**Project kick-off: police patrol quadcopter with docking station**

Police forces want a patrol drone that waits on a roof and is over an incident within minutes, with nobody on site. We will develop the quadcopter and its docking station as one set. Forces buy through security integrators and expect years of unattended service. Plan for 5,000 sets a year at a factory cost below €4,000 each.

**Station**
- Closed, it fits 700 x 700 mm of floor and is at most 700 mm high, weather sensors included. Open, it spans no more than 1.55 m.
- Two people carry the whole set up a staircase: 42 kg at most.
- Four M10 anchors hold it to a level base.
- Supply is 230 V, at most 1,000 W. Ethernet comes in by cable.
- Closed, it meets IP55 and keeps out rain in 20 m/s wind. Outside air is -10 to 45 °C; the parked aircraft stays between 5 and 40 °C.
- It opens within 10 s, also in 10 m/s wind. Over the last 80 mm of closing, the main closing edge presses with no more than 150 N. A stop button is within reach.
- After a mains failure it stays in contact for 4 hours and can still take the aircraft in.

**Aircraft**
- It hovers for 30 minutes with 200 g of accessories on its back, such as a loudspeaker with a strobe.
- It carries a stabilised day and thermal camera that looks from straight down to 30° above level.
- It flies out of sight, so it must see obstacles on all sides.
- Satellite positioning brings it down within 20 mm of its aim. The station must cope with that error.
- It recharges from 20 to 90 % in 45 minutes, without a person.

Service staff reach the mains side without opening the rest, and can open a dead station by hand. Layout, processes and suppliers are yours to choose.

# The design

**1. Loads on the roof**

Moving the covers in wind is the hardest job for the drives. I assume 4 kg per moving cover with its centre 0.2 m from the hinge: 4 × 9.81 × 0.2 = 7.8 N m. Wind at 10 m/s adds 60 Pa × 1.5 × 0.20 m² × 0.2 m = 3.6 N m, and I allow 5 N m for folding the seals. Together that is about 16 N m.

The aircraft's working budget is 1.61 kg with the full 200 g on its back.

**2. Two half covers**

One hood over the whole pad would stand 570 mm high as it tips: 60 Pa × 1.5 × 0.33 m² × 0.285 m = 8.5 N m of wind, over twice as much. I split it into two covers that tip out by 90° and lie beside the body. Closed, the covers measure 570 x 583 mm and reach 465 mm high.

**3. One rod per cover**

Two actuators per cover would share the load, but they double the drives and need synchronising. The cost aim rules them out. One 600 N actuator pushes each cover in the plane of its front hinge.

- Its shortest lever, with the cover open, is 56 mm: 600 × 0.056 = 33.6 N m against the 16 needed.
- The stroke is 141 mm at 20 mm/s, so opening takes 7 s.
- The 8 mm clevis pin, in double shear, sees 600 / (2 × 50) = 6 MPa. The two hinge bushes see 600 / (2 × 12 × 9) = 2.8 MPa.
- The screw locks itself, so no brake is needed.

The far hinge is driven only through the cover, so shell and liner are bonded along the seam into a closed box. The driven hinge locates the cover. The other floats 2.3 mm each way, because ASA grows more than steel: 444 mm × 8×10⁻⁵ × 45 K = 1.6 mm.

**4. A pad that centres without motors**

Driven centring bars would need two more axes, out in rain and frost. A fixed moulding does the job for the price of its mould. Ramps at 30.5° guide the fuselage sideways into a trough. They work up to a friction coefficient of tan 30.5° = 0.59.

Along the trough, a 40° ramp brings the skid home from 28 mm behind, and two kerbs from 16 mm ahead. The aircraft therefore aims 6 mm behind the seat and may miss by 22 mm either way. The kerbs stand 68 mm apart, so the camera passes between them.

Charging contacts would corrode here, so charging is inductive. The coils lie 7.2 mm apart. The pack takes 10 A: 0.7 × 7.8 Ah / 10 A = 33 minutes from 20 to 90 %.

**5. Large propellers that the covers fold**

Hover sets the propeller size. At 15.8 N on four 279 mm discs, the ideal power is 15.8^1.5 / √(2 × 1.2 × 0.245) = 82 W. At 50 % overall efficiency plus 15 W of electronics, that makes about 179 W. Four 7.8 Ah cells hold 115 Wh; 90 % of that lasts about 35 minutes. Propellers of 200 mm would give only about 25.

Each motor needs about 35 W at an estimated 4,500 rpm, or 0.074 N m. It is rated at 0.09 N m, with a peak of 0.17.

The motors have no position sensors, so a propeller may stop at any angle. Stretched across the station, rigid propellers span 639 mm. With 23 mm of cover on each side and 20 mm for the stop button, that makes 705 mm before any clearance. The blades therefore hinge on their hubs, and bumpers on the closing covers push them in.

**6. One metal spine for arms and eyes**

Moulded shells alone would let the cameras drift against the inertial sensor. A die-cast A380 airframe carries arms, flight board, gimbal, and nose and tail cameras. A flat aluminium carrier, clamped under its legs, holds eight more. Two in the front arms look up. The arms are bonded half shells in PA6-GF30, with the motor leads inside.

**7. A camera hung ahead of the hull**

Under the belly, the camera would need long legs and a deep trough. In front it turns from 135° below level to 45° above. Pan is the hardest axis: about 7×10⁻⁵ kg m² × 50 rad/s² = 0.0035 N m, against 0.005 rated. All three axes use the same 18 mm hollow-shaft motor, and the leads run through the shafts.

**8. Solid-state cooling that also heats**

A compressor brings a refrigerant circuit to service. I use four thermoelectric modules between two finned sinks, and a relay reverses them in frost. Outside air crosses the body in a steel duct, while cabin air circulates above it through slots in the trough.

**9. A draining body with sealed boxes**

Sealing the whole body would mean sealing both rod slots. The bay is ventilated and drained instead, and supply, controller, radio and charger are potted or in sealed cases. Mains enters a closed cabinet behind the service door, where a partition keeps it from the low voltage.

Each cover has one 8 mm harness beside its rear hinge, with a sealed plug. Its slack lies between liner and shell.

**10. Making it at 5,000 a year**

- Covers, panels and pad: injection-moulded ASA, 2.5 to 3 mm, drafted along the draw.
- Aircraft shells: moulded PC-ABS. Gimbal arm and yoke: PPS-GF40.
- Hinge arms, base brackets, controller box, airframe and camera cheeks: die-cast A380, with bores and threads machined afterwards where needed.
- Bulkheads in 2.5 mm S355, floor in 2.5 mm 5052, duct in 1.5 mm galvanised steel: laser cut, and bent where needed.
- Hinge brackets and pivot blocks: sawn from 6061 extrusion and machined.
- Pins: turned stainless steel. Seals: moulded EPDM. Flat gaskets: die-cut foam.
- Bought: actuators, motors, fans, cooling modules, power supply, charger, cells, cameras and antennas.

**11. Assembly and service**

1. Bolt base brackets and bulkheads to the floor; fit actuators and front and rear panels.
2. Fit cooler, supply, backup battery and controller.
3. Add side panels and service box, plug in the leads inside the body, then close the controller's lid and bolt down the pad.
4. Build each cover, hang it on two pins and pin its rod.
5. Build the aircraft from the lower shell up. Fit the gimbal before the top shell, then loudspeaker, propellers and battery.

A cover comes off as a whole with three pins and one plug. A straight hex key through the front hatches winds a dead station open.

**12. Check against the brief**

Three changes called for below, the stops, the strips and the coating of the motor windings, are still missing from the model that follows, and all three hold up its release.

- Closed size: met. 570 x 604 mm over the stop button, about 605 mm high with the wind gauge, against 700 mm each way.
- Open span: met, about 1.37 m with the gauge, of 1.55 m allowed.
- Mass: open. The budget is 37.6 kg and my estimate is 39 kg, which leaves 3 kg for the stops and strips; to be weighed.
- Anchors: met, one M10 slot in each bracket.
- Supply: met. 28 V × 26 A = 728 W, about 810 W from the mains at 90 % efficiency, under the 1,000 W limit. Ethernet: met, by cable through its own gland and surge arrester.
- IP55, rain at 20 m/s and cabin temperature: to be tested.
- Opening: met, 7 s of the 10 s allowed; to be tested in wind.
- Closing force: the current limit holds the drive to 29 N m, and the cover's weight adds about 3. That makes 32 N m / 0.244 m = 131 N at the lowest point of the seam; to be tested. Closer to the hinges the force is higher: 320 N at 100 mm, where the arms close on the body's sides, enough to crush fingers: missed. Pressure-sensitive strips that reverse the drives must line the body's sides and the pad's rim, where the covers shut; their section, their leads and their fit beside arms and seals are to be worked out.
- Stop button: met, on the service face.
- Mains failure: 216 Wh / 25 W = 8.6 h, to be tested. The covers then move at half speed. At -10 °C the lead-acid battery gives only about 60 %, so 12 Ah would last just 3.5 h. It has 18 Ah, for 216 × 0.6 / 25 = 5.2 h; aged to 80 % it still gives 4.1 h. On an estimated 25 W that is too close to 4 h to count as met: the draw must be measured, and an aged battery tested cold, before release. Its case is 181 mm long and 167 mm high, and the reversing relay sits between it and the duct.
- Hover with 200 g: about 35 minutes calculated, to be tested.
- Camera view: met for travel, 135° below level and 45° above, where 90° and 30° are needed.
- Obstacle sensing: cameras face all sides; to be tested.
- Landing error: met by geometry, 22 mm along the trough for an error of 20 mm; sliding to be tested wet.
- Recharge: 33 minutes calculated, to be tested.
- Service access: met, by the separate service door and the hand drive.
- Years of unattended service: not shown. The forces must state the flights per day; drives, hinges, fans and seals then need life tests.
- Cost: not costed. The single rod per cover and the fixed pad serve it, but all parts and assembly must be priced at 5,000 sets against the €4,000.

One weak spot I don't accept: an open cover rests on its actuator alone, with no stop under it. A person of 80 kg on its outer edge, 0.34 m out, puts 80 × 9.81 × 0.34 = 267 N m on a rod that holds 2000 × 0.056 = 112 N m. Each cover needs a stop that bears this and keeps the closed station within 700 mm; its form and weight are to be worked out.

A weak spot I accept: the kerbs catch only 16 mm. The motor windings aren't sealed, and the coating they need isn't in the motor's specification yet; it must be added.

design.py (build123d, millimetres) builds the pieces and their assembly, and ends with product, the parts list, where each made piece names the folder of its shop programs. Its other words: bodies: what moves as one, the first standing still; joins: how the copies of a body hold; joints: a tree, each at 0 in the pose drawn; stops: copies that meet at the end of a range; loops: pins that close a linkage; cables: drawn only; order: each copy with the way it comes from, and how far; show: about six seconds of the product at work; stands: false if it is held, hung or bolted down; mounted: what a wall, door or bench holds; bends: pressed aside as the other moves; yearly: how many are made in a year; spec: the ratings, loads, sizes and flows of such a product; drives: what moves each axis; tools: tool points with their payload; balances: it walks, flies, swims or balances. Part 1 of 6:

FILE: design.py
import math
from bisect import bisect
from functools import cache
from itertools import accumulate

from build123d import *


# ---- Station body. X is the opening direction, Y the seam; the hatches look to -Y, the service face to +Y.
BODY_X, BODY_Y = 252, 271  # half sizes over the panels
BODY_LOW, BODY_TOP = 55, 300
WALL = 3  # panels, pad and cover shells
THIN = 2.5  # liners, door, hatches, grilles
GAP = 0.3  # between two mouldings
DRAFT, PIN_DRAFT = 1, 0.55
SHUT = 3  # draft where steel shuts on steel
PANEL_RETURN, PANEL_EDGE = 12, 6
SKIRT_X, SKIRT_TOP = 275, 92
BOSS, PILOT, CLEAR = 9, 3.4, 4.6  # for tapping screws 4.2
SMALL_BOSS, SMALL_PILOT, SMALL_CLEAR = 7.5, 2.8, 3.9  # for tapping screws 3.5
PANEL_SCREWS = [(-236, 82), (236, 82), (-236, 280), (236, 280), (-60, 82)]  # x, z
SIDE_SCREWS = [(y, z) for way in (-1, 1) for y, z in ((way * 190, 112), (way * 222, 281))]
HATCH_X, HATCH_Z, HATCH_W, HATCH_H, HATCH_R = 114, 157, 104, 102, 9
HATCH_LEDGE, HATCH_SCREW = 7, -44
HATCH_NOTCH = [(-13, -51.5), (13, -51.5), (6, -38), (-6, -38)]
VENT_LOW, VENT_HIGH, VENT_R = 100, 200, 8
VENTS = {1: (-68, 72), -1: (-105, 125)}  # y from, to, on the right and on the left
VENT_SLOT, VENT_PITCH, VENT_LAP = 3, 7, 6
ROD_SLOT_W, ROD_SLOT_LOW, ROD_SLOT_HIGH = 42, 147, 262
COVER_LEAD, LEAD_WELL, LEAD_WELL_DEEP = (152, 145), (34, 44), 32  # y and z of the well in which a cover's harness is plugged in
HARNESS_D, HARNESS_CLAMP_U, SOCKET_BACK, SOCKET_NOSE, HARNESS_PLUG = 8, 235, 22, 12, (18, 16)
BREATHER_Z, BREATHER_D = 225, 10  # over the outlet
GLAND_HOLE = 20.3  # for M20
SERVICE = (-30, 229, 68, 286)  # x from, to, z from, to
SERVICE_WINDOW = (-15, 218, 86, 260)
SERVICE_SCREWS = [(x, z) for x in (-20, 219) for z in (79, 273)]
DOOR = (-10, 213, 127, 254)
DOOR_SCREWS = [(-2, 242), (-2, 139)]
DOOR_GRIP = (23, 54, 160, 221)
DOOR_GRIP_DEEP, DOOR_TABS, DOOR_TAB_W, DOOR_TAB_L = 8, (155, 226), 20, 3.5
GASKET, GASKET_SQUEEZED, GASKET_W = 4, 2.9, 5.5
DOOR_RIBS, DOOR_RIB_FROM, DOOR_RIB_TO, DOOR_RIB_T, DOOR_RIB_H = (144, 237), 20, 190, 1.6, 20
DOORWAY, CABINET = (12, 199, 138, 243), (-8, 201.5, 91, 254)  # the cabinet reaches down behind the glands
CABINET_SEAM, CABINET_SHALLOW, CABINET_DEEP, CABINET_STEP = 14, 62, 85, 132  # depths, and the height from which it is deep
PARTITION_FROM, PARTITION_T, WELD_LIP = 24, 2.2, (1.1, 1.5)
CABINET_LEADS, CABINET_LEAD_D = [(156, 114), (40, 114)], 26  # for mains, and for low voltage
RAIL_BOSS_H, CABINET_GATE_D = 11.5, 4
GLANDS, EARTH_STUD = [(12, 107), (186, 107)], (112, 103)
STOP_AT, STOP_HOLE = (-135, 250), 22.3
GUARD_W, GUARD_H, GUARD_T, GUARD_RISE, GUARD_OPEN = 52, 76, 2, 26, 40
PEG_AT, PEG_D, PEG_L = 24, 3, 1.4  # keeps the guard from turning

# ---- Base brackets and frame
FOOT_AT, FOOT_SIDE, FOOT_CORNER, FOOT_R = 197, 142, 28, 24  # from the middle, both ways; the outer corner is cut off
FOOT_SOLE, FOOT_WALL, FOOT_COVE = 4.5, 3, 8
FOOT_BAY, FOOT_BAY_R, FOOT_FLARE = -28, 30, 12  # where the column meets the sole, and how it leans back from there
FOOT_BOLT, FOOT_BOSS, FOOT_THREAD, FOOT_PAD_FROM = (-53, 26), 11, 16, 15  # and its mirror image in the other leg
ANCHOR_AT, ANCHOR_SLOT, ANCHOR_D = 32, 38, 11  # across the outer corner, for M10 anchors
TIE_X = 233  # screws that tie the bulkheads' ends to the floor
SHEET, BEND = 2.5, 2.5  # floor and bulkheads
LIGHT_SHEET = 1.5  # tunnel, fan plates, strap and lid
FLOOR_TOP = BODY_LOW + SHEET
FRAME_X, FRAME_Y = BODY_X - WALL, 246  # outer faces of the bulkheads
SOLE_FLANGE, PAD_FLANGE, HINGE_TAB, TOP_TAB = 33, 21.5, (64, 170, 68), (268, 294, 38)
CLINCH = {4: (5.4, 7.9), 5: (6.4, 8.7)}  # self-clinching nuts: hole, outside
FLOOR_EARTH = (190, 120)
BULKHEAD_WINDOWS = {-1: [(-160, -68, 112, 202), (68, 160, 112, 202)], 1: [(-12, 215, 86, 259), (-165, -105, 218, 280), (-205, -85, 100, 190)]}

# ---- Landing pad
PAD_X, PAD_Y, DECK, PAD_BEVEL = 255.5, 274.5, 311, 7
PAD_HEM, PAD_CORNER_HEM, PAD_CORNER_X = 298, 292, 215
TROUGH_Z, TROUGH_Y, TROUGH_MOUTH = 265, 50, 122
SEAT_Z, SEAT_FROM, SEAT_TO, SEAT_END = 277, -58.5, 85, 100
END_SLOPE, BACK_RAMP_Z, BACK_RAMP_Y, KERB_Z, KERB_Y = 40, 303, 18, 289, 34  # slide the skid to the seat from 28 behind and 16 ahead; the kerbs take its front feet, and the camera passes between them
RAMP_X, RAMP_FOOT, RAMP_SLOPE, RAMP_EDGE, RAMP_COVE = 219, 304, 30.5, 4.5, 1.5
RAMP_ARCH = [(RAMP_X, 103, 30), (154, 172, 80), (0, 186, 900)]  # the ramp's outline in plan: x, y, radius
CREST_Y, CREST_R, CREST_SLOPE, CREST_STEP = 164, 60, 9.5, 1.5
CREST_Z = RAMP_FOOT + (CREST_Y - TROUGH_Y) * math.tan(math.radians(RAMP_SLOPE))
FLANK_AT, FLANK_HEADING, FLANK_SLOPE, FLANK_R = (87, 254), 43, 71, 14
NOSE_Y, SCOOP_AT, SCOOP_HEADING, SCOOP_SLOPE, SCOOP_END, SCOOP_R = 251, (86, 252, 321), 46, 51, 187, 16
GABLE_TOP = 352
PAD_BOLT_X, PAD_BOLT_Y = 83, 258.5
MARKER = [(241, 261, 3), (105, 261, 2), (241, 128, 2)]
MARKER_T, MARKER_SUNK = 1, 0.6
AIR_X, AIR_SLOTS, AIR_SLOT_W, AIR_SLOT_L, AIR_PITCH = 165, 7, 5, 62, 10
AIR_RIM, AIR_RIM_T, AIR_RIM_H = 72, 1.8, 3  # rain runs past the slots, and out at the trough's ends
RTK_Y, RTK_Z, RTK_D, RTK_T, RTK_SEAT = 200, 352, 60, 9, 50  # level under both crests
PORT_X, PORT_L, PORT_W = 239, 11, 24
RIM_SEAL, RIM_FOOT, RIM_LIP_T, RIM_SQUEEZE, RIM_DRAIN = (251.6, 270.6, 6), (5.6, 1.2), 0.8, 1.2, 12  # half sizes and corner of its line on the bevel; the gap that lets rain out of the trough
RIM_RISE = 39  # where its lip rises again from the gable to the step
RIM_ROOM = 1  # between its foot and the step, for the folded lip

# ---- Covers, about their hinge and lying open: U runs outward, W up.
HINGE_X, HINGE_Z, HINGE_Y = 266, 117, 222
COVER_SWING = 90
ROOF_U, SEAM_W, COVER_FLOOR, COVER_Y = 348, HINGE_X, -19, 291.5
ROOF_DRAFT, END_DRAFT, COVER_EDGE = 1.5, 0.75, 7
BEVEL_Y, BEVEL_SLOPE = 255, 42
CORNER_AT, CORNER_HEADING, CORNER_SLOPE = (342, 289, 48), 64, 43
ROOT_U, STRIP_U, STRIP_Y = -10, -17, 276
SHELL_EDGE = [(244, SEAM_W), (238, 100, 10), (156, 47, 14), (-14, 49, 7)]
LINER_EDGE = [(244, SEAM_W), (181, 203, 4), (175, 59), (156, 47), (-6.5, 48.5)]
LINER_FLOOR, LINER_SUMP, LINER_END, LINER_ROOF = -3, -13, 23, 17
LINER_ROUND, LINER_COVE, LINER_CORNER, RISER_LEAN = 5, 3, 12, 14
SUMP_U, POCKET_U, POCKET_R, POCKET_Y, POCKET_NOTCH = 17, 68, 12, {1: 72, -1: 110}, (18, 10, 6)  # each pocket faces a vent
STEP_U, STEP_KNEE, STEP_W, STEP_NOSE_U, SHELF_U = 197, 24, 35, 157, 232
STEP_LINE = [(213, STEP_W, 25), (252, 60, 12)]  # the tops of step and shelf from the middle outward: y, w, radius
SHELF_LINE = [(86, 68, 20), (108, 62, 20), (145, 62, 30), (200, 80, 30)]
LEDGE_U, LEDGE_W, LEDGE_Y, LEDGE_SLOPES = 250, 92, 212, (18, 40)
REBATE = 16
LINER_GATE, PAD_GATE, GATE_L, GATE_T = 222, 116, 8, 3.5  # flat stubs under a hot nozzle, on the middle line
LINER_SCREWS = [(160, -200), (160, 200)]
WING_SCREW, BUMPER_SCREW, BUMPER_SCREW_DOWN = (214, -125), 10, 13
HARNESS_SLOT = (51, COVER_LEAD[0], 28, 11)  # u, y, length, width
BUMPER_AT, BUMPER_L, BUMPER_W, BUMPER_DROP = (222, -22), 61, 21, 21
LENS_U, LENS_L, LENS_W, LENS_UP, LENS_TAPER, LENS_LAND = 228, 54, 17, 20, 48, 0.6
RIB_RISE, RIB_IN, RIB_W, RIB_WALL = 11.5, 7.5, 8.5, 2.5
LIP_T, LIP_LEAN, LIP_SQUEEZE, HEATER, HEATER_LEAD = 1, 3, 2.4, (2.5, 6), (-72, 3.5)
SHELL_RIBS, SHELL_RIB_U, SHELL_RIB_Y, SHELL_RIB_T = (27, 47, 116, 128, 140), (24, 190), 190, 1.8  # lead the arms' screws into the end walls
GAUGE_AT, RAIN_AT, GAUGE_HOLE = (0, 61), (-138, 58), 20.5  # y and w on the right roof
CABIN_CAMERA_W, CABIN_CAMERA, CABIN_LAMP_W, CABIN_LAMP = 106, (46, 60, 18), 225, (26, 26, 15)  # upright on the left liner's roof: width, height, depth
CABIN_SCREWS, CABIN_LEAD_D = {"camera": [(-14, 16), (14, 16)], "lamp": [(-7, 2), (7, 2)]}, 5
ANTENNA_Y, ANTENNA_W = 200, 190
GAUGE_FOOT, GAUGE_STALK, GAUGE_JOINT, GAUGE_NECK, GAUGE_TOP, CUP_D, CUP_R = 52, 38, 70, 108, 145, 38, 52
GAUGE_SCREW_AT, GAUGE_SLOTS = 90, (42, 60)
RAIN_D, RAIN_RING, RAIN_PLATE, RAIN_H, RAIN_SCREW_R = 140, 16, 106, 22, 60

# ---- Hinges and cover drives
PIN_D, BUSH_D, BUSH_L, BUSH_FLANGE, KNUCKLE_R = 12, 14, 9, 20, 12
LEAF_W, LEAF_T, LEAF_TOP = 32, 8, 48
LEAF_SCREWS = [(y, w) for y in (-8, 8) for w in (23, 40)]
FORK_GAP, IDLE_GAP = 34.6, 38.6  # the driven hinge locates the cover, and the idle one floats by 2 each way
CHEEK_T, ARM_T, ARM_FROM, ARM_TAIL, ARM_END = 6, 5, 18, 6, 11
ARM_SCREWS = [(u, y) for u in (27, 47, 128) for y in (-11, 11)]  # the idle arm takes the first four
CLEVIS_U, CLEVIS_W, CLEVIS_R, CLEVIS_GAP, EAR_T, CLEVIS_D = 102, 16, 9, 17, 5, 8
PIVOT_X, PIVOT_Z = 30, 285
BLOCK_H, BLOCK_BACK, BLOCK_STEM, BLOCK_NOSE, BLOCK_SCREW, BLOCK_THREAD = 24, 28, 12, 9, 6.5, 12
PIN_PLAY, PIN_HEAD_H, PIN_TIP = 0.05, 3, 2.5
ROD_D, TUBE_D, MOTOR_D, MOTOR_OFF, GEAR_FROM, GEAR_TO, CAN_TO, TUBE_TO = 16, 30, 34, 36, 17, 47, 105, 206
HAND_DRIVE, HAND_HEAD = (-70, 114), 20  # its socket faces the hatch in every pose

# ---- Cooler, supply and controller
TUNNEL_X, TUNNEL_Y, TUNNEL_TOP, TUNNEL_FOOT = 243, 52, 200, 20
TUNNEL_SCREWS = [(x, y) for x in (-200, 200) for y in (-65, 65)]
HOT_L, HOT_BASE, HOT_FIN, HOT_FINS = 240, 12, 56, 31
COLD_L, COLD_BASE, COLD_FIN, COLD_FINS, COLD_EAR, COLD_EAR_T = 196, 7, 23, 27, 12, 5
FIN_PITCH, FIN_T, SINK_THREAD, SINK_STOCK = 3.2, 0.8, 7.5, 0.5
GUIDE_FOOT, GUIDE_KNEE, GUIDE_CREST = 108, 100, 50  # half length at the floor; height of its ends; half length under the fins
COLLAR_T, COLLAR_TO, COLLAR_WINDOW, COLLAR_Z = 16, 250.5, (92, 88), 148
TEC, TEC_T, TEC_PITCH, TECS = 40, 4, 47, 4
HOT_SCREWS, CLAMP_SCREWS = ([(x, y) for x in (-along, along) for y in (-across, across)] for along, across in ((115, 30), (104.5, 12)))
HOOD_X, HOOD_Y, HOOD_H, HOOD_WALL, HOOD_EAR = 212, 47, 36, 2, 16
HOOD_SCREWS = [(x, y) for x in (-220, 220) for y in (-30, 30)]
FAN_PLATE_X, FAN_Z, FAN_PLATE_FOOT, FAN_PLATE_SCREW = 126, 149, 24, (15, 30)
OUTER_FAN, INNER_FAN, NOSE_FAN = (92, 25, 82.5, 4.3), (80, 25, 71.5, 4.3), (25, 10, 20, 2.8)  # side, depth, hole pitch, hole
FAN_SCREW_CLEAR, FAN_LEAD, FAN_LEAD_D = 6, (140, 84, 14), 4  # the fan's plug passes the hole before the slit grommet goes in
FAN_GASKET, FAN_GASKET_T = 84, 1.5
INSULATION_T, LEAD_BAY = TEC_T - LIGHT_SHEET, (127, -36, 5)  # half length, y from, to: where sensors and leads lie on the tunnel
CUT_OUT, PROBE, SINK_SENSOR, COLD_SENSOR, CABIN_SENSOR_Y = (8, 20, 4), (5, 10, 2.5), (116, -14), (-104, -30), -25
REVERSER_AT, REVERSER, REVERSER_EAR = (-60, -90), (28, 28, 30), -22  # between the backup battery and the tunnel
DRAIN_D, DRIP_X, FLOOR_DRAINS = 9, 122, (-190, -116, 116, 190)
CHARGER_X, CHARGER_Z, CHARGER_SCREW = 12, 264, (68, 32)
SUPPLY_AT, SUPPLY, SUPPLY_SCREW = (20, 142), (240, 124, 41), (75, 25)
RADIO_AT, RADIO, RADIO_SCREW = (-171, 135), (90, 70, 26), 42
BACKUP_AT, BACKUP = (-121, -145), (181, 77, 167)
STRAP_W, STRAP_FOOT, STRAP_SCREW = 40, 17, 50.5
STRAP_PAD, STRAP_GAP = 3, 2  # foam between strap and battery, free and squeezed
FUSE_HOLDER, STANDOFF_D, STANDOFF_L = (32, 14, 24), 7.1, 10
BOX_AT, BOX_L, BOX_W, BOX_H, BOX_WALL, BOX_EAR = (92, -144), 200, 116, 58, 2.5, 4
BOX_SCREWS, BOX_THREAD = [(-60, 0), (60, 0)], 7.8
BOX_NOTCHES, BOX_NOTCH, ENTRY_T, SUPPLY_PLUG_H = (-55, 0, 55), 20, 8, 29  # the supply's plug is an XT60
LID_GASKET, LID_GAP, LID_GASKET_OUT, LID_GASKET_W = 3, 2, 1, 8
CONTROLLER, CONTROLLER_Z, CONTROLLER_SCREW, CONTROLLER_PROP = (180, 98, 1.6), 11, (84, 43), (-6, 46.5)
CONTROLLER_PLUGS = {name: (x, 39) for name, x in (("left cover", -68), ("radio", -50), ("backup", -38), ("stop", -27.5), ("left actuator", -14), ("right actuator", 2), ("cooler", 17), ("charger", 33), ("supply", 49), ("right cover", 68.5))}
CONTROLLER_PLUGS |= {"left outer fan": (-81, 24), "left inner fan": (-81, 12), "relay": (-81, -8), "reverser": (-81, -20), "climate": (76, -2), "right outer fan": (81, 24), "right inner fan": (81, 12)}
RAIL_X, RAIL_Z, RAIL_L, RAIL_SCREW = 120, 186, 136, 60  # top-hat rail EN 60715, 35 x 7.5
MODULE_W, MODULE_H, MODULE_DEEP = 18, 85, 68  # DIN 43880
ENTRY_ROWS, ENTRY_D, ENTRY_DEEP = (28, 40), 7.2, 8  # where conductors enter a device's top and bottom
MODULES = {"Terminal block": 1, "Circuit breaker": 2, "Mains arrester": 2, "Relay": 1, "Network arrester": 1}  # mains first, then low voltage
MODULE_X = dict(zip(MODULES, ((end - poles / 2 - sum(MODULES.values()) / 2) * MODULE_W for end, poles in zip(accumulate(MODULES.values()), MODULES.values()))))

# ---- Aircraft, about the middle of its motors, with its feet at z = 0 and its nose to +X
HOVER = (31, 0, 604)
SPLIT, SKIN = 70, 1.5  # parting of the fuselage shells, and their wall
HULL, HULL_R, HULL_LOW, HULL_HIGH, HULL_DRAFT, HULL_EDGE = (-64.5, 90.5, 43), 11, 7, 64, 1.5, 2.2
HULL_KNEE, HULL_FLARE, HULL_BLEND = 51, 12, 120  # above the knee the sides sweep out to the deck's edge
BELT, BELT_Y, BELT_BEVEL = (-42, 68, 10, 22), 43, 9  # the swelling that holds the side cameras: x from, to, z from, to
DECK_ROWS = [(-78, 40, 60, 82, 3.5), (-56, 42, 58, 84, 3.5), (-30, 47, 56, 85, 3), (40, 47, 54, 86, 3), (80, 42, 52, 88, 3.5), (98, 38, 59.5, 89, 3.7), (124, 32, 64.5, 89, 3.7), (154, 27, 65, 86.5, 3.7)]  # x, half width, low, high, fullness
TAIL_X, NOSE_X, TAIL_CORNER, NOSE_CORNER, DECK_END_SLOPE, DECK_TUCK = -73, 150, 26, 20, 18, 1
TURRET_X, TURRET_D, TURRET_TOP, BEACON_X, BEACON_D = -32, 35, 106, 3, 7
TAIL_VENTS, TAIL_VENT_W, TAIL_VENT_H = (-7.5, 0, 7.5), 5.5, 7
EYE_D, SMALL_EYE_D, EYE_GAP = 9, 7, 0.5  # windows of the vision cameras, and the room behind them
SIDE_EYES, CHIN_EYE, BELLY_EYES = (-32, 28), 20, (-54, 81)
VISION, VISION_AXIS, VISION_LENS, VISION_EAR, VISION_SCREW = (5, 7.5, 7.5), 4, 1.2, 2.2, 5.5  # a camera on its foot: depth, width, height
BARREL_D, BARREL_HEAD, BARREL_L, LOCK_RING = 7, (8.5, 2), 3.4, (9, 1.2)  # a camera with a thread M7 x 0.5
CARRIER, CARRIER_WINDOW, CARRIER_T = (-60, 87, 40), (-48.5, 76, 32.5), 2  # x from, to, half width
PORT, PORT_AT = (18, 6), (-5, 53)  # the cover of the service socket, on the right side
NOSE_EYE, TAIL_EYE, DECK_EYE_Z = 13, 17, 75
BAY, BAY_DEEP, BAY_WALL, BAY_SLOTS = (29, 19, 53), 7, 1.2, 6  # half width, low, high
TINY_BOSS, TINY_PILOT, TINY_CLEAR, WELL_D, WELL_WALL = 4.6, 1.75, 2.4, 4.8, 1.1  # for tapping screws 2.2 and M2
SKID, SKID_LOW, SKID_WALL = (-61, 87.5, 30), 2.5, 1.2
SKID_FEET, SKID_FOOT_Y, SKID_FOOT_R, SKID_FOOT_SLOPE = ((-57, -28), (24, 84)), (26.5, 40), 6, 12
COIL_X, COIL_D, COIL_T, COIL_LEAD, COIL_PLUG, COIL_SOCKET_X = 12, 52, 2.6, (-20, 0), (9, 10, 3), -23
SPREADER, SPREADER_T = (-20, 64, 26), 0.5  # x from, to, half width
FLOOR_WINDOWS, FLOOR_WINDOW_Y = ((-39, 26), (38, 66)), 26.5  # the fan draws air from the skid's slots over the heat spreader
HULL_GATE = (FLOOR_WINDOWS[0][1] + FLOOR_WINDOWS[1][0]) / 2  # on the bar between them
SKID_SLOTS, SKID_SLOT = [(x, y) for x in (-37, -32.5, -28, -23.5) for y in (-15, 15)], (2.5, 16)  # they also drain the hull
BAY_MESH, TAIL_MESH, MESH_T = (50, 27), (24, 8.5), 0.3
SEAM_LIPS, SEAM_LIP_H, SEAM_PLAY = ((-18, 30), (104, 138)), 1, 0.08  # x from, to: where the lower shell's lip enters the top one
FRAME_LOW, FRAME_T, FRAME_PLAN = 58, 2, (-55, 86, 39.5)
LEGS, LEG_Y, LEG_D = (-44, 76), 35.2, 4.6
POSTS, POST_Y, POST_TOP, FRAME_THREAD = (-16, 34), 35.5, 75.5, 8
TONGUE_Z, TONGUE_T, TONGUE_TO, TONGUE_Y = DECK_EYE_Z + VISION_AXIS, 2, 143.5, 21  # carries the gimbal and the nose cameras
TAIL_SHELF_TO, TAIL_SHELF_Y, TAIL_SHELF_TOP, TAIL_LEAN = -67, 25, DECK_EYE_Z - VISION_AXIS, 10  # carries the tail cameras
FRAME_WINDOWS = [(-50, -32, 9), (-13, 29, 16), (41, 53, 8)]  # x from, to, half width
FRAME_WIRES, WIRE_Y = {"front": 45, "rear": -28}, 34.4  # the motors' sockets
MOTOR_PLUG, MOTOR_SOCKET_DEEP, MOTOR_LATCH = (10.5, 5.4, 8), 9, (0.7, 0.7, 0.5)  # latch: room behind it, arm, barb
COMPASS, COMPASS_Z = (10, 7, 2), 64.2  # on the tail rib, far from the battery's plug and the magnets
FRAME_R, FRAME_RIB = 10, 8
NOSE_FAN_X, PACK_RAIL_Y, PACK_RAILS, RAIL_GAPS = 67, 29, ((-47, -27), (-15, 21)), {"front": 45, "rear": -21}
PACK_GUIDE, PACK_GUIDE_Z, RAIL_T, PACK_PLAY = (5, 11, 19), 28, 1.3, 0.1  # x of its mouth, throat and end
FLIGHT_BOARD, FLIGHT_AT, FLIGHT_SCREW, SPACER = (68, 60, 1.2), (8, 0, 62.5), (27, 22), 6
FLIGHT_PLUGS = {f"{kind} {side} lamp": (x, y) for kind, x in (("front", 30.5), ("rear", -30.5)) for side, y in (("left", 13), ("right", -13))}
FLIGHT_PLUGS |= {"link": (30.5, 0), "loudspeaker": (16, 26.5), "computer": (-8, 26.5), "fan": (17, -26.5), "gimbal motors": (-10, -26.5), "gimbal sensors": (4, -26.5), "compass": (-30.5, 0)}
MOTOR_BOARD, MOTOR_BOARD_AT, MOTOR_BOARD_SCREW = (128, 54, 1.2), (14, 0, 12), (59, 22)
PHASE_X, PHASE_Y, PHASE_PITCH, LINK_PLUG = {"front": 17, "rear": -35}, 23.5, 12.5, (54, 7)  # on the motor board
PACK_FROM, PACK_TO, PACK_Y, PACK_Z, PACK_H, PACK_WALL, PACK_DRAFT = -66, 50, 31.5, 37, 36, 1.2, 0.55
CAP_L, CAP_BACK, CAP_CORNER = 12, 29, 31  # half widths of its back and of its top
LATCH_Y, LATCH_H, LATCH_R, LATCH_TO, LATCH_GRIPS = 42.6, 22, 7, -45, (-58, -55, -52)
CATCH_X, CATCH_L, CATCH_H, CATCH_Y, BARB = -41.5, 3.5, 4, (38.9, 40.8), 0.7  # the tongue behind each latch
CELL, CELL_TAB, CELL_TAB_Y, PACK_BOARD, PLUG, PLUG_Z = (112, 56, 7.1), (3, 10, 0.3), 17, 8, (7, 24, 6), 27
CELL_PAD, CELL_PAD_AT, PLUG_LEAD = (70, 24, 2.5), 55, 0.8  # foam holds the stack, and leaves it a tenth to swell
SPEAKER_ROWS, SPEAKER_SCREW, SPEAKER_SEAT, SPEAKER_SEAM = [(33, 21, 94, 128), (70, 24, 92, 131), (100, 28, 91, 134)], (54, 29), 89, 84
SPEAKER_COLLAR = 3

# ---- Arms and rotors
ROTOR_X, ROTOR_Y, CANT = 145.7, 180, 8
ARM_SKIN, ARM_FULL, ARM_SCREW_AT, ARM_PAD, ARM_LOW, ARM_ROOT = 1.3, 3.5, (1, 13), 7, 62.4, -7
# An arm runs straight from its joint with the fuselage, and its parting rises with it.
# rows: distance, half width, depth below and above the parting. shoulder, on the fuselage: distance, width ahead and behind, low, high.
ARMS = {
    "front": dict(root=(62, 22), joint=39, rise=20, seat=129.5, screw=146, tenon=11, end=None, rows=[(37, 13, 6, 12), (170, 11.5, 4.5, 8.5)],
                  shoulder=[(0, 24, 43, 36, 82.5), (12, 27, 33, 42, 85), (22, 25, 21.5, 52, 83.5), (31, 17.5, 15.3, 60, 82), (41, 12.5, 12.8, 64.7, 82.5)]),
    "rear": dict(root=(-42, 24), joint=50, rise=15.5, seat=118, screw=150, tenon=9, end=(17, "z"), rows=[(48, 12, 13, 17.5), (148, 11.5, 10, 15), (173, 15, 9.3, 11), (186, 17.5, 9, 8.6), (208, 17.5, 8.8, 7.4)],
                 shoulder=[(0, 35, 19, 44, 82), (12, 26.5, 18, 46.5, 83), (24, 18, 15.5, 49.5, 83.5), (37, 13.3, 12.8, 53.5, 84.8), (52, 11.9, 11.9, 57.6, 88)]),
}
TENON_H, TENON_LEVEL, TENON_INSET, SHOULDER_T, JOINT_LEAN = 14, 16, 2.2, 2, 1.5  # the arm's root within the fuselage
ARM_WIRE_D, ARM_LAMP_D, LAMP_L, ARM_LAMP_AT = 5, 7, 4, {"front": (120, 10), "rear": (108, 35)}  # a lamp's height, and how far it looks down
NACELLE_D, NACELLE_LOW, NACELLE_FOOT_D = 35.5, 105, 29  # under the front motors
POD_AT, POD_D, POD_LOW, POD_TOP, POD_FAIRING = 109, 17, 85, 116, (48, 28)  # the cameras on the front arms; lengths of the fairings above and below
ARM_ANTENNA, ARM_ANTENNA_AT = (32, 5, 0.6), {"front": 66, "rear": 90}
MOTOR_BASE, MOTOR_H, BELL_D, STATOR_D, STACK, MOTOR_SCREW_R, SEAT_T = 24, 17, 31, 26, 7, 8.5, 4
HUB_R, HUB_POST, HUB_GAP, HUB_T, ROOT_D, ROOT_T, ROOT_PLAY = 9, 5, 3, 1.8, 11, 2.6, 0.25
BLADE_LAND, BLADE_FOLD = 0.9, [-97, 139]  # a blade folds until it meets the bell
BLADE_ROWS = [(3, 4, 4, 0, 2.4), (9, 4.4, 4.4, 2, 2.3), (18, 7, 8, 13, 2.2), (32, 10.5, 14, 20, 2.1), (50, 11, 16, 17, 1.9), (80, 9, 13.5, 12, 1.6), (108, 5.5, 10.5, 9, 1.4), (124, 1.5, 8.5, 8, 1.2), (130.5, -3, 7, 8, 1.1)]  # distance from the hinge, lead, trail, pitch, thickness

# ---- Gimbal, about the point where its axes meet
GIMBAL, CAMERA_DIP = (132, 0, 30), 20
SERVO_D, SERVO_H, SERVO_SCREW, SERVO_BORE, SERVO_CLEAR, SERVO_SINK = 18, 9, 5.5, 3.5, 1.8, 3.2
PAN_Z, LINK_T, LINK_W, LINK_DRAFT, ROLL_X = 32, 2.4, 16, 0.6, -39
PAN_ARM_KNEES, YOKE_R = [(-10, 30.8), (-32.2, 23), (-40.2, 14.5)], 12
SWAY, LEAD_SLOT = 1.5, 2.8  # room for the gimbal on its dampers, and for its leads beside the pan motor's bore
PAN_REACH, ROLL_REACH, TILT_REACH = 27, 45, (-135, 45)
PAN_STOP, TILT_STOP, TILT_RIB, STOP_PLAY = (9.5, 12.5, 4.5), (4.2, 7.5, 3.5), (14, 1.4), 0.1  # lugs: radius from, to, height; rib: length, thickness
CAMERA, CAMERA_R, CAMERA_EDGE, CAMERA_WALL, CAMERA_WINDOW = (-22, 20, 20, 17), (12, 8), 6.5, 1.4, (13, 10)  # back, front, half width, half height
CAMERA_SCREWS, CORE, CORE_FROM, CORE_THREAD = [(-12.5, 0), (10, -6.5), (10, 6.5)], (32, 24), -16.5, 3
CAMERA_ASIDE = 2.5  # from the roll axis, to balance the tilt motor
DAMPERS, DAMPER_D, DAMPER_NECK, DAMPER_PLATE = [(x, y) for x in (-22, 0) for y in (-14.5, 14.5)], 6.5, 3.6, 1
IDLER, IDLER_BOSS, IDLER_PIN_L, GLUE_PLAY = (3, 7, 3), 6.5, 10, 0.1  # bearing 683
CAMERA_GYRO = (12, 6, 1.6)
# ---------------------------------------------------------------- plain forms

def sin(degrees):
    return math.sin(math.radians(degrees))


def cos(degrees):
    return math.cos(math.radians(degrees))


def tan(degrees):
    return math.tan(math.radians(degrees))


def corners(x, y):
    return [(a * x, b * y) for a in (-1, 1) for b in (-1, 1)]


def outline(points):
    """A flat face through corners (a, b) or (a, b, radius)."""
    spots, turns = [Vector(p[0], p[1]) for p in points], []
    for k, (point, p) in enumerate(zip(points, spots)):
        r = point[2] if len(point) > 2 else 0
        a, b = (spots[k - 1] - p).normalized(), (spots[(k + 1) % len(spots)] - p).normalized()
        half = a.get_angle(b) / 2
        turns.append((p + a * (r / tan(half)), p + (a + b).normalized() * (r / sin(half) - r), p + b * (r / tan(half))) if r else (p,))
    edges = []
    for turn, following in zip(turns, turns[1:] + turns[:1]):
        if len(turn) == 3:
            edges.append(Edge.make_three_point_arc(*turn))
        if (following[0] - turn[-1]).length > 1e-6:
            edges.append(Edge.make_line(turn[-1], following[0]))
    face = Face(Wire(edges))
    return face if face.normal_at().Z > 0 else outline(points[::-1])


def oblong(a0, a1, b0, b1, r=0, grow=0):
    r = r + grow if r else 0
    return outline([(a0 - grow, b0 - grow, r), (a1 + grow, b0 - grow, r), (a1 + grow, b1 + grow, r), (a0 - grow, b1 + grow, r)])


def centred(length, width, r=0, grow=0, at=(0, 0)):
    return oblong(at[0] - length / 2, at[0] + length / 2, at[1] - width / 2, at[1] + width / 2, r, grow)


def grown(points, grow):
    """The outline through those corners, moved outward."""
    face = outline(points)
    face = Face(face.outer_wire().offset_2d(grow, Kind.INTERSECTION)) if grow else face
    return face if face.normal_at().Z > 0 else -face


def both_sides(half):
    """Corners, followed by their mirror images across a = 0."""
    return [*half, *((-p[0], *p[1:]) for p in half[::-1] if p[0])]


def slab(face, z0, z1, draft=0, on=Plane.XY):
    """The face extruded from z0 to z1 of a plane, narrowing on its way by the draft."""
    way = Vector(0, 0, abs(z1 - z0))
    solid = Solid.extrude_taper(face, way, draft) if draft else Solid.extrude(face, way)
    return on.location * Pos(0, 0, z0) * (solid if z1 > z0 else solid.mirror(Plane.XY))


def post(a, b, root, tip, d, draft=0, on=Plane.XY):
    """A round post or hole along a plane's z: d at its tip, and wider at its root by the draft."""
    seat, high = Plane((a, b, root), z_dir=(0, 0, tip - root)), abs(tip - root)
    return on.location * (Solid.make_cone(d / 2 + high * tan(draft), d / 2, high, seat) if draft else Solid.make_cylinder(d / 2, high, seat))


def cored(a, b, mouth, floor, d, on=Plane.XY):
    """A moulded hole, d across at half its depth and widest at its mouth."""
    return post(a, b, mouth, floor, d - abs(floor - mouth) * tan(PIN_DRAFT), PIN_DRAFT, on)


def facet(point, heading, rise):
    """A flat face through a point, whose outward normal has that heading from +X and that rise above level."""
    return Vector(point), Vector(cos(heading) * cos(rise), sin(heading) * cos(rise), sin(rise))


def paired(*faces, across="y"):
    """The faces and their mirror images."""
    flip = (lambda v: Vector(v.X, -v.Y, v.Z)) if across == "y" else (lambda v: Vector(-v.X, v.Y, v.Z))
    return [*faces, *((flip(point), flip(normal)) for point, normal in faces)]


def crystal(faces, grow=0):
    """The convex solid behind all the faces, each moved outward by grow."""
    solid = Solid.make_box(1200, 1200, 1200, Plane((-600, -600, -600)))
    for point, normal in faces:
        solid = solid.split(Plane(point + normal * grow, z_dir=normal), Keep.BOTTOM)
    return solid


def flange(start, outward, toward, width, reach, t, r):
    """A square bend and its leg, from the middle of a sheet's edge on the face that it bends toward."""
    section = outline([(0, -t), (r + t, -t, r + t), (r + t, reach), (r, reach), (r, 0, r), (0, 0)])
    return slab(section, -width / 2, width / 2, on=Plane(start, outward, Vector(outward).cross(Vector(toward))))


def hat(half, high, foot, t):
    """The section of a hat channel, by its inside half width and height and its feet beyond the walls."""
    side = [(half + t + foot, 0), (half + t + foot, t), (half + t, t, t), (half + t, high + t, 2 * t)]
    inside = [(half, high, t), (half, 0, 2 * t)]
    mirrored = lambda points: [(-p[0], *p[1:]) for p in points[::-1]]
    return outline(side + mirrored(side) + mirrored(inside) + inside)


def standing(point, axis, across=None):
    """The place whose z runs along the axis."""
    return Plane(point, x_dir=across, z_dir=axis).location


# ---------------------------------------------------------------- lofted forms

def band(line, t):
    """A strip t thick along a line of corners (a, b) or (a, b, radius)."""
    spots, sides = [Vector(p[0], p[1]) for p in line], ([], [])
    for k, p in enumerate(spots):
        a, b = (p - spots[max(k - 1, 0)] if k else spots[1] - p).normalized(), (spots[k + 1] - p if k < len(line) - 1 else p - spots[k - 1]).normalized()
        left, turn = Vector(0, 0, 1).cross(a + b) / (1 + a.dot(b)), math.copysign(1, a.cross(b).Z)
        for way, side in zip((1, -1), sides):
            side.append((*tuple(p + left * (way * t / 2))[:2], line[k][2] - turn * way * t / 2 if len(line[k]) > 2 else 0))
    return outline(sides[0] + sides[1][::-1])


def crowned(line, t, half, draft, on=Plane.XY):
    """A band that stands both ways from its parting, and thins with its draft."""
    return on.location * Solid.make_loft([Pos(0, 0, z) * band(line, t - 2 * abs(z) * tan(draft)).outer_wire() for z in (-half, 0, half)], ruled=True)


def eased(solid, axis, end, r):
    """The solid with the edges of its lowest (0) or highest (-1) face along the axis rounded."""
    return solid.fillet(r, solid.faces().sort_by(axis)[end].edges())


def creases(solid, hollow):
    """Its sharp edges: the inside corners, or the outside ones."""
    sides, edges = {}, []
    for face in solid.faces():
        for edge in face.edges():
            sides.setdefault(edge, []).append(face.normal_at(edge @ 0.5))
    for edge, (a, *others) in sides.items():
        if others and a.get_angle(others[0]) > 5 and solid.is_inside(edge @ 0.5 + (a - others[0]).normalized() * 0.05) == hollow:
            edges.append(edge)
    return edges


def blended(solid, inside, outside, within):
    """The solid with its inside corners rounded and then its outside ones, as far as they lie within a region."""
    for hollow, r in ((True, inside), (False, outside)):
        edges = [edge for edge in creases(solid, hollow) if within(edge.center())]
        solid = solid.fillet(r, edges) if edges else solid
    return solid


def section(x, y0, y1, z0, z1, n, mid, slope, side):
    """The outline across X at x: y0 to y1 wide at height mid, z0 to z1 high. n: 2 an ellipse, 3 full, 6 nearly square; (above, below) if they differ. Both halves lean in from mid by slope, the draft."""
    y, half, edges = (y0 + y1) / 2, (y1 - y0) / 2, []
    for high, power in zip((z1 - mid, z0 - mid), n if isinstance(n, tuple) else (n, n)):
        if abs(high) < 1e-6:
            edges.append(Edge.make_line((x, y1, mid), (x, y0, mid)))
            continue
        lean = min(slope * abs(high), 0.6 * half)
        turns = [k * math.pi / 400 for k in range(401)]
        rise = [abs(math.sin(t)) ** (2 / power) if 0 < k < 400 else 0 for k, t in enumerate(turns)]
        fine = [Vector(x, y + (half - lean * r) * math.copysign(abs(math.cos(t)) ** (2 / power), math.cos(t)), mid + high * r) for t, r in zip(turns, rise)]
        run = [0, *accumulate((b - a).length for a, b in zip(fine, fine[1:]))]
        spots = [(bisect(run, s := run[-1] * k / 12) - 1, s) for k in range(1, 12)]
        points = [fine[0], *(fine[i] + (fine[i + 1] - fine[i]) * ((s - run[i]) / (run[i + 1] - run[i])) for i, s in spots), fine[-1]]
        ways = [Vector(0, -lean, way * high).normalized() * (run[-1] / 12) for way in (1, -1)]
        edges.append(Edge.make_spline(points, ways, parameters=list(range(13)), scale=False))
    return Wire([edges[side < 0], Edge.make_line((x, y0, mid), (x, y1, mid))] if side else edges)


def rounded(s, depth, how):
    """Rows that close the end s over depth: a "dome", a barrel about "y" or "z" (which narrows at its tip, for draft), or "flat" with an edge of that radius."""
    x, y0, y1, z0, z1, n, mid = s
    y, out = (y0 + y1) / 2, []
    for f in (0.12, 0.2, 0.3, 0.4, 0.5, 0.6, 0.7, 0.8, 0.87, 0.93, 0.97, 0.99, 1):
        fy, fz = {"dome": (f, f), "y": (1, f), "z": (f, 1 - (1 - f) ** 4 * 1.3), "flat": (1, 1)}[how]
        edge = abs(depth) * (1 - f) * (how == "flat")
        out.append((x + depth * (1 - math.sqrt(1 - f * f)), y + (y0 - y) * fy + edge, y + (y1 - y) * fy - edge, mid + (z0 - mid) * fz + edge, mid + (z1 - mid) * fz - edge, n, mid))
    return out


def even(rows, count):
    """Rows at even steps, on curves that pass through the given ones and never overshoot them: a loft through uneven sections bulges."""
    flat = [(*r[:5], *(r[5] if isinstance(r[5], tuple) else (r[5], r[5])), r[6]) for r in rows]
    steps = [math.hypot(b[0] - a[0], max(abs(v - u) for u, v in zip(a[1:5], b[1:5]))) for a, b in zip(flat, flat[1:])]
    rates = [[(v - u) / h for u, v in zip(a, b)] for a, b, h in zip(flat, flat[1:], steps)]
    slopes = [rates[0], *([2 * p * q / (p + q) if p * q > 0 else 0 for p, q in zip(a, b)] for a, b in zip(rates, rates[1:])), rates[-1]]
    out = []
    for i in range(count):
        s, k = i * sum(steps) / (count - 1), 0
        while k < len(steps) - 1 and s > steps[k]:
            s, k = s - steps[k], k + 1
        t, h = s / steps[k], steps[k]
        r = [(1 + 2 * t) * (1 - t) ** 2 * a + t * (1 - t) ** 2 * h * p + t * t * (3 - 2 * t) * b + t * t * (t - 1) * h * q for a, b, p, q in zip(flat[k], flat[k + 1], slopes[k], slopes[k + 1])]
        out.append((*r[:5], (r[5], r[6]), r[7]))
    return out


def laid(rows, wall, start, end, past, count):
    rows = [(*r[:5], r[5] if len(r) > 5 else 2.5, r[6] if len(r) > 6 else (r[3] + r[4]) / 2) for r in rows]
    if wall:
        slope = lambda k, i: (rows[min(k + 1, len(rows) - 1)][i] - rows[max(k - 1, 0)][i]) / (rows[min(k + 1, len(rows) - 1)][0] - rows[max(k - 1, 0)][0])
        rows = [(r[0], *(r[i] + wall * math.hypot(1, slope(k, i)) * (1 if i % 2 else -1) for i in range(1, 5)), *r[5:]) for k, r in enumerate(rows)]
    for way, how in ((1, start), (-1, end)):
        first, rest = (rows[0], rows[1:]) if way > 0 else (rows[-1], rows[-2::-1])
        first = (first[0] + way * (wall if how else -past * bool(wall)), *first[1:])
        rows = ((rounded(first, way * max(how[0] - wall, 1), how[1]) if how else [first]) + rest)[::way]
    return even(rows, count)


def risen(rows, rise):
    """The rows lifted onto a slope through x = 0."""
    return [(*r[:3], r[3] + r[0] * tan(rise), r[4] + r[0] * tan(rise), r[5], r[6] + r[0] * tan(rise)) for r in rows]


def body(rows, wall=0.0, start=None, end=None, side=0, past=1.0, draft=1.5, at=Plane.XY, count=20, rise=0):
    """A smooth solid along X through rows (x, y0, y1, z0, z1, n, mid); n and mid may be left off; mid = z0 (a flat bottom) is for solid bodies with square or dome ends only.
    start, end: (depth, "dome", "y", "z" or "flat") closes that end inside the first or last x, round or with an edge radius, and the next row lies further in than depth; None cuts it square and leaves it open.
    With wall: the room inside, which runs past an open end. side: 1 or -1 gives only what lies above or below mid; a room then reaches 1 past it, so that a half shell is the one less the other. at: where X, Y and Z lie."""
    rows = [(*r[:6], r[6] - side * bool(wall)) for r in risen(laid(rows, wall, start, end, past, count), rise)]
    near = [(rows[max(k - 1, 0)], rows[min(k + 1, len(rows) - 1)]) for k in range(len(rows))]
    steep = [min(math.hypot(1, max(abs(b[1] - a[1]), abs(b[2] - a[2])) / (b[0] - a[0])), 4) for a, b in near]
    return Solid.make_loft([at * section(*r, math.tan(math.radians(draft)) * s, side) for r, s in zip(rows, steep)])


def seam_lips(rows, x0, x1, wall, play=0):
    """Along both sides of a lofted body's parting: the lower half's lips, or with play the steps for them in the upper half."""
    def strip(way, x, _, half, low, high, n, mid):
        outer, inner, foot = half - wall / 2 - SEAM_PLAY + play, half - wall - SEAM_PLAY - 5 * play, mid - (0.5 if play else 0.3 * (mid - low))
        return Wire.make_polygon([(x, way * y, z) for y, z in ((outer, foot), (inner, foot), (inner, mid + SEAM_LIP_H + play), (outer, mid + SEAM_LIP_H + play))])
    rows = [row for row in rows if x0 <= row[0] <= x1]
    for end, way in ((0, -1), (-1, 1)):
        rows[end] = (rows[end][0] + way * play, *rows[end][1:])
    return [Solid.make_loft([strip(way, *row) for row in rows]) for way in (-1, 1)]


def parted(solid, side, plane=Plane.XY.offset(SPLIT)):
    """What lies above (side +1) or below the plane."""
    return solid.split(plane, Keep.TOP if side > 0 else Keep.BOTTOM)

# ---------------------------------------------------------------- covers

END = Plane((0, COVER_Y, SEAM_W), (1, 0, 0), (0, -cos(END_DRAFT), sin(END_DRAFT)))  # outside of the +Y end wall at the seam; z points in
ROOF = Plane((ROOF_U - SEAM_W * tan(ROOF_DRAFT), 0, 0), (0, 1, 0), (cos(ROOF_DRAFT), 0, -sin(ROOF_DRAFT)))  # outside of the roof; z points out
BEVEL = Plane((LENS_U, BEVEL_Y, COVER_FLOOR), (1, 0, 0), (0, -cos(BEVEL_SLOPE), sin(BEVEL_SLOPE))).location * Pos(0, LENS_UP, 0)
BUMPER = END.location * Location((*BUMPER_AT, 0), (0, 0, 45))  # on the bevel of the wing
NESTED = WALL + GAP + THIN  # from the outside of a shell to the inside of its liner
BONDED = WALL + GLUE_PLAY + THIN  # the same along the seam, where acrylic glue closes the two into a box that the one rod can't twist
TROUGH_SLOPE = math.degrees(math.atan2(DECK - TROUGH_Z, TROUGH_MOUTH - TROUGH_Y))
COVER_BOSSES = LINER_SCREWS + [(u, way * HINGE_Y + y) for u, y in ARM_SCREWS for way in (-1, 1)]
CABIN_FITTINGS = {"camera": CABIN_CAMERA_W, "lamp": CABIN_LAMP_W}
WING_SCREWS = [WING_SCREW] + [tuple(END.to_local_coords((BUMPER * Pos(a, -BUMPER_SCREW_DOWN, 0)).position))[:2] for a in (-BUMPER_SCREW, BUMPER_SCREW)]


def cover_faces():
    return [facet((0, 0, COVER_FLOOR), 0, -90), facet(ROOF.origin, 0, -ROOF_DRAFT),
            *paired(facet(END.origin, 90, -END_DRAFT), facet((0, BEVEL_Y, COVER_FLOOR), 90, -BEVEL_SLOPE), facet(CORNER_AT, CORNER_HEADING, -CORNER_SLOPE))]


@cache
def cover_skin(inset=0):
    """The cover's outside, or a face that far within it, running on past the seam and the hinge."""
    solid = crystal(cover_faces() + [facet((0, 0, SEAM_W + 60), 0, 90), facet((-80, 0, 0), 180, 0)], -inset)
    box = solid.bounding_box()
    return solid.fillet(COVER_EDGE - inset, [e for e in solid.edges() if e.center().X > box.min.X + 1 and e.center().Z < box.max.Z - 1])


def beyond_edge(edge, root):
    """All that lies above a side outline of the cover, and behind its hinge edge."""
    low = (root - 20 * tan(SHUT), COVER_FLOOR - 20)
    return slab(outline([(500, SEAM_W), *edge, (root, COVER_FLOOR), (low[0], low[1] - 60), (-200, low[1] - 60), (-200, 420), (500, 420)]), -400, 400, on=Plane.XZ)


def shell_notch():
    return crystal([facet((ROOT_U, 0, COVER_FLOOR), 0, -SHUT), *paired(facet((0, STRIP_Y, 0), 90, -SHUT)), facet((0, 0, COVER_FLOOR - 10), 0, -90), facet((0, 0, 60), 0, 90), facet((-60, 0, 0), 180, 0)])


def lens_seats():
    seat = slab(centred(LENS_L + 2 * tan(LENS_TAPER), LENS_W + 2 * tan(LENS_TAPER), 7), -1, WALL + 1, LENS_TAPER, Plane(BEVEL))
    return [seat, seat.mirror(Plane.XZ)]


def shell_ribs(top):
    """Along the rows of screws under each arm, and across them to the bevel."""
    ribs, half = [], SHELL_RIB_T / 2
    for way in (-1, 1):
        plans = [oblong(*SHELL_RIB_U, way * HINGE_Y + y - half, way * HINGE_Y + y + half) for _, y in ARM_SCREWS[:2]]
        plans += [oblong(u - half, u + half, way * SHELL_RIB_Y, way * COVER_Y) for u in SHELL_RIBS]
        ribs += [slab(plan, COVER_FLOOR + 1, top, DRAFT) & cover_skin(WALL / 2) for plan in plans]
    return ribs


@cache
def make_cover_shell():
    with BuildPart() as shell:
        add(cover_skin())
        add(cover_skin(WALL), mode=Mode.SUBTRACT)
        add([beyond_edge(SHELL_EDGE, STRIP_U), shell_notch()], mode=Mode.SUBTRACT)
        add(lens_seats(), mode=Mode.SUBTRACT)
        top = LINER_FLOOR - THIN
        add([post(u, y, COVER_FLOOR + 1, top, BOSS, DRAFT) for u, y in COVER_BOSSES])
        add(shell_ribs(top - GAP))
        add([cored(u, y, top, COVER_FLOOR + THIN - GAP, PILOT) for u, y in COVER_BOSSES], mode=Mode.SUBTRACT)
    return shell.part


@cache
def make_gauge_shell():
    with BuildPart() as shell:
        add(make_cover_shell())
        add([post(y, w, 1, -WALL - 1, GAUGE_HOLE, on=ROOF) for y, w in (GAUGE_AT, RAIN_AT)], mode=Mode.SUBTRACT)
    return shell.part


def terrace(line, grow):
    """All that lies above the top of a step."""
    return slab(grown(both_sides([*line, (400, line[-1][1]), (400, 400)]), grow), -80, 400, on=Plane.YZ)


@cache
def liner_room(way, grow=0):
    """The inside of a liner: a tray with its pocket, a step and a shelf that close on the pad, and the rebate at the seam."""
    floor = lambda w: facet((0, 0, w), 0, -90)
    riser = lambda u, w, lean=RISER_LEAN: facet((u, 0, w), 0, -lean)
    inside = [(point - normal * NESTED, normal) for point, normal in cover_faces()[1:]]
    free = [facet((0, 0, SEAM_W + 40), 0, 90), facet((-60, 0, 0), 180, 0)]
    ends = paired(facet(END.from_local_coords((0, 0, LINER_END)), 90, -END_DRAFT))
    roof = facet(ROOF.from_local_coords((0, 0, -LINER_ROOF)), 0, -ROOF_DRAFT)
    nose = crystal([*nose_faces(), facet((0, 0, STEP_W), 0, 90), facet((STEP_U + 20, 0, 0), 0, 0), floor(-30)], -grow)
    tray = crystal([floor(LINER_FLOOR), riser(STEP_U, STEP_KNEE, DRAFT), riser(STEP_U, STEP_KNEE), *inside, *free], grow).cut(nose)
    sump = crystal([floor(LINER_SUMP), riser(SUMP_U, LINER_SUMP, DRAFT), *inside, *free], grow)
    pocket = slab(oblong(-30, POCKET_U, -POCKET_Y[way], POCKET_Y[way], POCKET_R, grow), LINER_SUMP + 20, LINER_SUMP - grow, 3)
    step = crystal([riser(SHELF_U, STEP_W), *ends, *free], grow) & terrace(STEP_LINE, grow)
    end_w, cabin = SHELF_LINE[-1][1], crystal([roof, *ends, *free], grow)
    cabin = cabin.fillet(LINER_CORNER + grow, [e for e in cabin.edges() if e.center().X > 0 and e.bounding_box().size.Z > SEAM_W])
    ledge = crystal([facet((LEDGE_U, 0, end_w), 180, 90 - LEDGE_SLOPES[0]), facet((0, LEDGE_Y, end_w), -90, 90 - LEDGE_SLOPES[1]), facet((0, 0, LEDGE_W), 0, 90), floor(STEP_W), facet((LEDGE_U - 4, 0, 0), 180, 0)], -grow)
    shelf = (cabin & terrace(SHELF_LINE, grow)).cut(ledge, ledge.mirror(Plane.XZ))
    room = blended(tray.fuse(sump, pocket, step, shelf).clean().solid(), LINER_ROUND - grow, LINER_COVE + grow, lambda p: p.X > -55 and p.Z < SEAM_W + 35)
    rebate = crystal([floor(SEAM_W - REBATE), *free], grow) & cover_skin(BONDED - grow)
    length, width, deep = POCKET_NOTCH
    notch = slab(centred(2 * length, width, 3, grow, (POCKET_U, 0)), LINER_FLOOR + 5, LINER_FLOOR - deep - grow, 3)
    return room.fuse(rebate, *[notch] * (way < 0))


def nose_faces():
    """The step's nose, which enters the pad's trough."""
    return [facet((STEP_NOSE_U, 0, STEP_W), 180, RISER_LEAN), *paired(facet((STEP_NOSE_U, TROUGH_Y - 2, STEP_W), 180 - TROUGH_SLOPE, RISER_LEAN))]


def gate_stub(x, root, tip, grow=0):
    return slab(centred(GATE_T, GATE_L, 1.2, grow + (root - tip) * tan(PIN_DRAFT), (x, 0)), root, tip, PIN_DRAFT)


def liner_screws(way):
    """Beside the idle hinge one screw stands where the other hinge has the end of its arm."""
    return LINER_SCREWS + [(ARM_SCREWS[-1][0], way * (HINGE_Y + ARM_SCREWS[-1][1]))]


def liner_holes(way):
    """What is drilled from behind, as (place, diameter): for the wings' screws, and for the screws and leads of camera and lamp."""
    holes = [(place * Rot(180, 0, 0), SMALL_CLEAR) for a, b in WING_SCREWS for place in both_ends(END.location * Pos(a, b, LINER_END - THIN))]
    for name, w in CABIN_FITTINGS.items() if way < 0 else ():
        holes += [(ROOF.location * Pos(a, w + b, THIN - LINER_ROOF), d) for a, b, d in [(0, -8, CABIN_LEAD_D)] + [(*spot, SMALL_CLEAR) for spot in CABIN_SCREWS[name]]]
    return holes


@cache
def make_liner_moulding(way):
    arms = [(u, side * way * HINGE_Y + y) for side, screws in ((-1, ARM_SCREWS), (1, ARM_SCREWS[:4])) for u, y in screws]
    u, y, length, width = HARNESS_SLOT
    with BuildPart() as liner:
        add(liner_room(way, THIN))
        add(liner_room(way), mode=Mode.SUBTRACT)
        add(beyond_edge(LINER_EDGE, ROOT_U), mode=Mode.SUBTRACT)
        add(gate_stub(LINER_GATE, STEP_W - 1, LINER_SUMP - THIN))
        with Locations(*[(*spot, LINER_FLOOR) for spot in arms + liner_screws(way)]):
            Hole(CLEAR / 2, THIN + 1)
        add(slab(centred(length, width, width / 2, at=(u, way * y)), LINER_FLOOR, LINER_FLOOR - THIN), mode=Mode.SUBTRACT)
        if way < 0:
            with Locations((ROOF_U - SEAL_MIDDLE, HEATER_LEAD[0], SEAL_LOW)):
                Hole(HEATER_LEAD[1] / 2, THIN + 1)
    return liner.part


def drilled_liner(way):
    with BuildPart() as liner:
        add(make_liner_moulding(way))
        add([post(0, 0, 1, -THIN - 1, d, on=Plane(place)) for place, d in liner_holes(way)], mode=Mode.SUBTRACT)
    return liner.part


@cache
def make_cover_liner():
    return drilled_liner(-1)


@cache
def make_gauge_liner():
    return drilled_liner(1)


@cache
def make_wing_panel():
    """Closes the end wall between the shell's edge and the liner's lip."""
    top, knee, low = [(p[0] - GAP, p[1] - SEAM_W + GAP * (p[1] < SEAM_W)) for p in SHELL_EDGE[:3]]
    tip, foot = [(p[0], p[1] - SEAM_W) for p in LINER_EDGE[1:3]]
    meets = (foot[0], low[1] + (foot[0] - low[0]) * (knee[1] - low[1]) / (knee[0] - low[0]))
    with BuildPart() as wing:
        extrude(outline([top, (*tip, 4), (*meets, 1), (*knee, SHELL_EDGE[1][2])]), WALL)
        add([post(a, b, 1, LINER_END - THIN, SMALL_BOSS, DRAFT) for a, b in WING_SCREWS])
        add([cored(a, b, LINER_END - THIN, WALL - 0.5, SMALL_PILOT - 0.1) for a, b in WING_SCREWS], mode=Mode.SUBTRACT)
    return wing.part


@cache
def make_other_wing_panel():
    with BuildPart() as wing:
        add(make_wing_panel())
        mirror(about=Plane.XZ, mode=Mode.REPLACE)
    return wing.part


@cache
def make_blade_bumper():
    """Caps the wing's bevel, where the closing cover meets the blades; its mitres meet the other bumper and the liner's step. Its skirt lies on z = 0."""
    half = BUMPER_L / 2
    with BuildPart() as bumper:
        extrude(outline([(WALL - half, WALL), (-half, 0), (-half, -8, 4), (8 - half, -BUMPER_DROP, 4), (half - 8, -BUMPER_DROP, 4), (half, -8, 4), (half, 0), (half - WALL, WALL)]), THIN)
        add(slab(outline([(GAP - half, GAP), (half - GAP, GAP), (half - WALL, WALL), (WALL - half, WALL)]), 0, -BUMPER_W, 0.75))
        with Locations((-BUMPER_SCREW, -BUMPER_SCREW_DOWN, THIN), (BUMPER_SCREW, -BUMPER_SCREW_DOWN, THIN)):
            Hole(SMALL_CLEAR / 2)
    return bumper.part


@cache
def make_signal_lens():
    with BuildPart() as lens:
        extrude(centred(LENS_L - 0.2, LENS_W - 0.2, 5.8), THIN, taper=LENS_TAPER)
        extrude(centred(LENS_L - 0.2, LENS_W - 0.2, 5.8), -LENS_LAND)
    return lens.part


SEAL_LOW, SEAL_MIDDLE, GROOVE_TOP = SEAM_W - REBATE, RIB_IN + RIB_W / 2, SEAM_W + RIB_RISE - 3


def seam_track(width, short=0, out=0):
    """A strip along the middle of the seal or that far outside it, that much shorter at its ends."""
    u, y, r, start = ROOF_U - SEAL_MIDDLE + out + width / 2, COVER_Y - SEAL_MIDDLE + out + width / 2, 5 + out, SHELL_EDGE[0][0] + short
    return outline([(start, -y), (u, -y, r + width / 2), (u, y, r + width / 2), (start, y), (start, y - width), (u - width, y - width, r - width / 2), (u - width, width - y, r - width / 2), (start, width - y)])


def heater_groove():
    return slab(seam_track(RIB_W - 2 * RIB_WALL, 3), SEAL_LOW, GROOVE_TOP, DRAFT)


@cache
def make_seam_seal():
    """A rib on the left cover that enters the right one's rebate, whose floor folds its leaning lip inward; 40 Shore A."""
    with BuildPart() as seal:
        add(slab(seam_track(RIB_W), SEAL_LOW, SEAM_W + RIB_RISE, DRAFT))
        loft([Pos(0, 0, SEAM_W + RIB_RISE) * seam_track(LIP_T, 1, LIP_LEAN), Pos(0, 0, SEAM_W + REBATE + LIP_SQUEEZE) * seam_track(LIP_T, 1)], ruled=True)
        add(heater_groove(), mode=Mode.SUBTRACT)
    return seal.part


# ---------------------------------------------------------------- hinges and drive fittings

def cheek(profile, y, t):
    """A wall along U with that side profile, t thick at the hinge axis and drafted up and down from there."""
    wedge = outline([(y - t / 2, 0), (y - t / 2 + 30 * tan(1.5), -30), (y + t / 2 - 30 * tan(1.5), -30), (y + t / 2, 0), (y + t / 2 - 30 * tan(1.5), 30), (y - t / 2 + 30 * tan(1.5), 30)])
    return slab(profile, -60, 60, on=Plane.XZ) & slab(wedge, -30, 200, on=Plane.YZ)
